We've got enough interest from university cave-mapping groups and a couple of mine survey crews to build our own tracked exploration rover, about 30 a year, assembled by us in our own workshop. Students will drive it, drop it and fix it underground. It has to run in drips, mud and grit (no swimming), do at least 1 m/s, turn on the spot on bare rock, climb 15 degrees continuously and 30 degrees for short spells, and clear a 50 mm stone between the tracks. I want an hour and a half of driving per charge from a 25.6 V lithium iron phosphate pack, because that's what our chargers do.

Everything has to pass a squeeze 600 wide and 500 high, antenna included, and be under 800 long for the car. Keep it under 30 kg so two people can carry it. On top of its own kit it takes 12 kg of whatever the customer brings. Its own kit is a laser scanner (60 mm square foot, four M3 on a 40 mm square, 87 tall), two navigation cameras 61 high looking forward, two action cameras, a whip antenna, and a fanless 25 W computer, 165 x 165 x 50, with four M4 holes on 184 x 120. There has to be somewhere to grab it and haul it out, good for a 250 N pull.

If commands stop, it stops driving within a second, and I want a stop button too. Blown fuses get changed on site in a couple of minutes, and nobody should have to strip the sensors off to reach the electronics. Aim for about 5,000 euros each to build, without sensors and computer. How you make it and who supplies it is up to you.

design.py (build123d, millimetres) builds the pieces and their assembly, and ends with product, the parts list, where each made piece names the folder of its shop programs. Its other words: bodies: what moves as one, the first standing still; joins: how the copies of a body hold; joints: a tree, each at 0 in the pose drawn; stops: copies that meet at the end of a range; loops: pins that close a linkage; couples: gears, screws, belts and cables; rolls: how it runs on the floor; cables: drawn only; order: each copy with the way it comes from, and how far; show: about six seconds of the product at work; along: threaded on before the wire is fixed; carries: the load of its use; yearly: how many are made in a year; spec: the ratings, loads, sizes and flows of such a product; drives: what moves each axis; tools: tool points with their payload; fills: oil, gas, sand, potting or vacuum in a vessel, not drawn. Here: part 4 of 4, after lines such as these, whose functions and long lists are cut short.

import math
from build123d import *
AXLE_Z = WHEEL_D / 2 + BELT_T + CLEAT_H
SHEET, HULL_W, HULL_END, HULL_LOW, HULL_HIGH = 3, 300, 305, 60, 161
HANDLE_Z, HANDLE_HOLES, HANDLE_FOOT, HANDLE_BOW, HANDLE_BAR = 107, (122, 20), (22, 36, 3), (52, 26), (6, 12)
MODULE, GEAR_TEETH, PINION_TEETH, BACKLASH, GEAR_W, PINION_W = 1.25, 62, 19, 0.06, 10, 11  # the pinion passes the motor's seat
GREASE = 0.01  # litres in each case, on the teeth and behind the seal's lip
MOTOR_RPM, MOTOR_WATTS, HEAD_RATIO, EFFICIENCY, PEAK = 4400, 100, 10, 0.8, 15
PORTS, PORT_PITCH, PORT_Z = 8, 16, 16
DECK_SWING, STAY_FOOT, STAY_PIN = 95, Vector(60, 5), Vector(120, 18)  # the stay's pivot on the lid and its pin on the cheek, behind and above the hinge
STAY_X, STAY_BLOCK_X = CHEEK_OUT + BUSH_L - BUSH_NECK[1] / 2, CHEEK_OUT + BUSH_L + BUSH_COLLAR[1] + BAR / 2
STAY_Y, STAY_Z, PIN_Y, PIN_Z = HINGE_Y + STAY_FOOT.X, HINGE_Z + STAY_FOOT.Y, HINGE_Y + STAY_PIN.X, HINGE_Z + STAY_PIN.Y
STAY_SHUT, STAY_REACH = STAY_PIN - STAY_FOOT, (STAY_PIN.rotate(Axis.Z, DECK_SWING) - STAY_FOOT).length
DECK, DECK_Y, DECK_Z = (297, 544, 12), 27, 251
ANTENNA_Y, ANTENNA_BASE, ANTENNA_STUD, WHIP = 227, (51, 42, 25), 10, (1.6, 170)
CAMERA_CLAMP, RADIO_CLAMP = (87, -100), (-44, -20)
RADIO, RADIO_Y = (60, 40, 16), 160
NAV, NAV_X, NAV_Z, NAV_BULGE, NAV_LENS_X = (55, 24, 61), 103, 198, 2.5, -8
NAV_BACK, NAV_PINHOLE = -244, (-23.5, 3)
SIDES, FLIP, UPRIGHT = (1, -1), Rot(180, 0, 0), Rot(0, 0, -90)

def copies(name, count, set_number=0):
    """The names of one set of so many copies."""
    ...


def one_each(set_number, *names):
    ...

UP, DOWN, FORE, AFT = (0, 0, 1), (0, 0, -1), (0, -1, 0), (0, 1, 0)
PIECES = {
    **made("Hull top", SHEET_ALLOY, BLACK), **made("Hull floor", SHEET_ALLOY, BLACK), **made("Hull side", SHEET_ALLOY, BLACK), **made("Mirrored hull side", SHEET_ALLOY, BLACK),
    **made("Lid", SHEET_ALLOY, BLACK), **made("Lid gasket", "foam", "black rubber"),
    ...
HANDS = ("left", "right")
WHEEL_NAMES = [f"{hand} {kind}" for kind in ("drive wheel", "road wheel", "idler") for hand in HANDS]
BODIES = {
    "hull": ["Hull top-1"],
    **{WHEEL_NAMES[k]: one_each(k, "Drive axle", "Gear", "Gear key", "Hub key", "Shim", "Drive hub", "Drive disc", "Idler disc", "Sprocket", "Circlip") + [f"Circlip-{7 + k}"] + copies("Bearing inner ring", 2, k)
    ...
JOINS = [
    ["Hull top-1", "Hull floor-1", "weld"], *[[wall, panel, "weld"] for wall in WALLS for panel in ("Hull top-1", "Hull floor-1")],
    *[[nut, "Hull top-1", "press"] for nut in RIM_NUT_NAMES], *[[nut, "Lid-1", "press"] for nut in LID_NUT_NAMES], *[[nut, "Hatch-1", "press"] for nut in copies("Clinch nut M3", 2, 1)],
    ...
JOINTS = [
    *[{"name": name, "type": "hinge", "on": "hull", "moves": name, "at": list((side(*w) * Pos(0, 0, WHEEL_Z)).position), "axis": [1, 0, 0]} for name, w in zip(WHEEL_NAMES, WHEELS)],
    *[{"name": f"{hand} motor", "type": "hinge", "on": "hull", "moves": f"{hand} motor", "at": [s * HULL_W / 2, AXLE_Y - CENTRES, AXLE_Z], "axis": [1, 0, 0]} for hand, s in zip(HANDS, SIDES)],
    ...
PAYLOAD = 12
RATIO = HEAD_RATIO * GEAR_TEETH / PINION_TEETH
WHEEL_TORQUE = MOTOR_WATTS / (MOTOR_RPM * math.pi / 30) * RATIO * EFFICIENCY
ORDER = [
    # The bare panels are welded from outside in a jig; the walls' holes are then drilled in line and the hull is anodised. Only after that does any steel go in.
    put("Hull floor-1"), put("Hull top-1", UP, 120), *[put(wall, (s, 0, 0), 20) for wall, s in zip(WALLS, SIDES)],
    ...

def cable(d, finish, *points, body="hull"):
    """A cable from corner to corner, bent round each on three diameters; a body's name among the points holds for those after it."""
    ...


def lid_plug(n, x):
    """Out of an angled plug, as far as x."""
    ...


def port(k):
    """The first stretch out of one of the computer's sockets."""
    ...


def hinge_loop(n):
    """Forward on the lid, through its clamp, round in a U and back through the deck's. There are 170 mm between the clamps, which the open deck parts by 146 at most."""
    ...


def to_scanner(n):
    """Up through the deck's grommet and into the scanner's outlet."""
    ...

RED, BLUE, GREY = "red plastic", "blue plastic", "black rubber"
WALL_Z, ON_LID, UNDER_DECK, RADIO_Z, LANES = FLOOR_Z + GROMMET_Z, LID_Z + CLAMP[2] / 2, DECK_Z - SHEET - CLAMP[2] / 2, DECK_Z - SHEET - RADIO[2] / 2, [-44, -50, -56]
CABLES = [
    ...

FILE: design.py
    cable(4, GREY, *lid_plug(2, LANES[0]), (LANES[0], -150, ON_LID), *hinge_loop(0), *to_scanner(0)),
    cable(4, GREY, *port(4), (-20, -38, ON_LID), (LANES[1], -70, ON_LID), *hinge_loop(1), *to_scanner(1)),
    cable(3, GREY, *port(3), (-30, -32, ON_LID), (LANES[2], -62, ON_LID), *hinge_loop(2), (RADIO_CLAMP[0], -140, 238), (RADIO_CLAMP[0], -90, 238),
          *[(RADIO_CLAMP[0], RADIO_CLAMP[1] + y, UNDER_DECK) for y in (-30, 30)], (-15, 100, RADIO_Z), (-15, RADIO_Y - RADIO[1] / 2, RADIO_Z)),
    *[cable(4, GREY, *port(n), *[(s * CAMERA_CLAMP[0], y, z) for y, z in ((-50, ON_LID), (-130, ON_LID), (-165, NAV_Z), (NAV_BACK, NAV_Z))]) for n, s in zip((PORTS - 1, 0), SIDES)],
    cable(2.5, GREY, (0, RADIO_Y + RADIO[1] / 2 + 7, RADIO_Z), (0, 198, RADIO_Z), (0, 205, 222), (0, ANTENNA_Y, 222), (0, ANTENNA_Y, DECK_Z - 12), body="deck"),
]

def drive_on(mm):
    return {"roll": mm, **{name: round(math.degrees(mm / AXLE_Z)) for name in WHEEL_NAMES[:2]}}


product = {
    "name": "Tracked cave exploration rover",
    "yearly": 30,
    "pieces": PIECES,
    "bodies": BODIES,
    "joins": JOINS,
    "joints": JOINTS,
    "loops": [{"between": [f"{hand} stay", "deck"], "type": "slot", "at": [s * STAY_X, PIN_Y, PIN_Z], "axis": [1, 0, 0], "along": [0, STAY_SHUT.X, STAY_SHUT.Y]} for hand, s in zip(HANDS, SIDES)],
    "stops": [{"joint": "deck", "at": DECK_SWING, "between": [f"Stay-{k + 1}", f"Stay bush-{k + 3}"]} for k in (0, 1)],
    "couples": [
        *[{"follows": f"{hand} motor", "drive": WHEEL_NAMES[k], "ratio": -GEAR_TEETH / PINION_TEETH, "between": one_each(k, "Pinion", "Gear")} for k, hand in enumerate(HANDS)],
        *[{"follows": WHEEL_NAMES[k], "drive": WHEEL_NAMES[k % 2], "between": [f"Idler disc-{k + 1}", f"Sprocket-{k % 2 + 1}"], "belt": f"Belt carcass-{k % 2 + 1}"} for k in range(2, 6)]],
    "drives": [
        *[{"joint": WHEEL_NAMES[k], "by": one_each(k, "Gearmotor", "Motor shaft"), "rated": round(WHEEL_TORQUE, 1), "peak": PEAK, "speed": round(6 * MOTOR_RPM / RATIO)} for k in (0, 1)],
        {"joint": "scanner mirror", "by": ["Scanner base-1", "Scanner mirror-1"], "rated": 0.005, "peak": 0.01, "speed": 14400}],
    "rolls": {"along": FORE, "wheels": []},
    "cables": CABLES,
    "order": ORDER,
    "show": [
        {"move": {**drive_on(400), "scanner mirror": 1440}, "seconds": 2.5},
        {"move": {"left camera tilt": 35, "right camera tilt": -30, "scanner mirror": 2160}, "seconds": 1},
        {"move": {"left camera tilt": 0, "right camera tilt": 0, "scanner mirror": 2880}, "seconds": 1},
        {"move": {**drive_on(0), "scanner mirror": 4320}, "seconds": 2.5}],
    "tools": [{"on": "Deck-1", "at": [0, DECK_Y, DECK_Z], "payload_kg": PAYLOAD}],
    "carries": [{"on": ["Deck-1"], "newtons": round(9.81 * PAYLOAD)}],
    "fills": [{"in": cover, "of": "lithium EP gear grease NLGI 1", "litres": GREASE} for cover in copies("Gearbox cover", 2)],
    "spec": {"grams": 23600, "size": [508, 695, 446], "volts": 25.6,
             "loads": [{"on": "Handle-1", "newtons": 250, "way": FORE, "at": [0, -HULL_END - HANDLE_BOW[1], HANDLE_Z]}, *[{"joint": name, "newton_metres": PEAK} for name in WHEEL_NAMES[:2]]]},
}
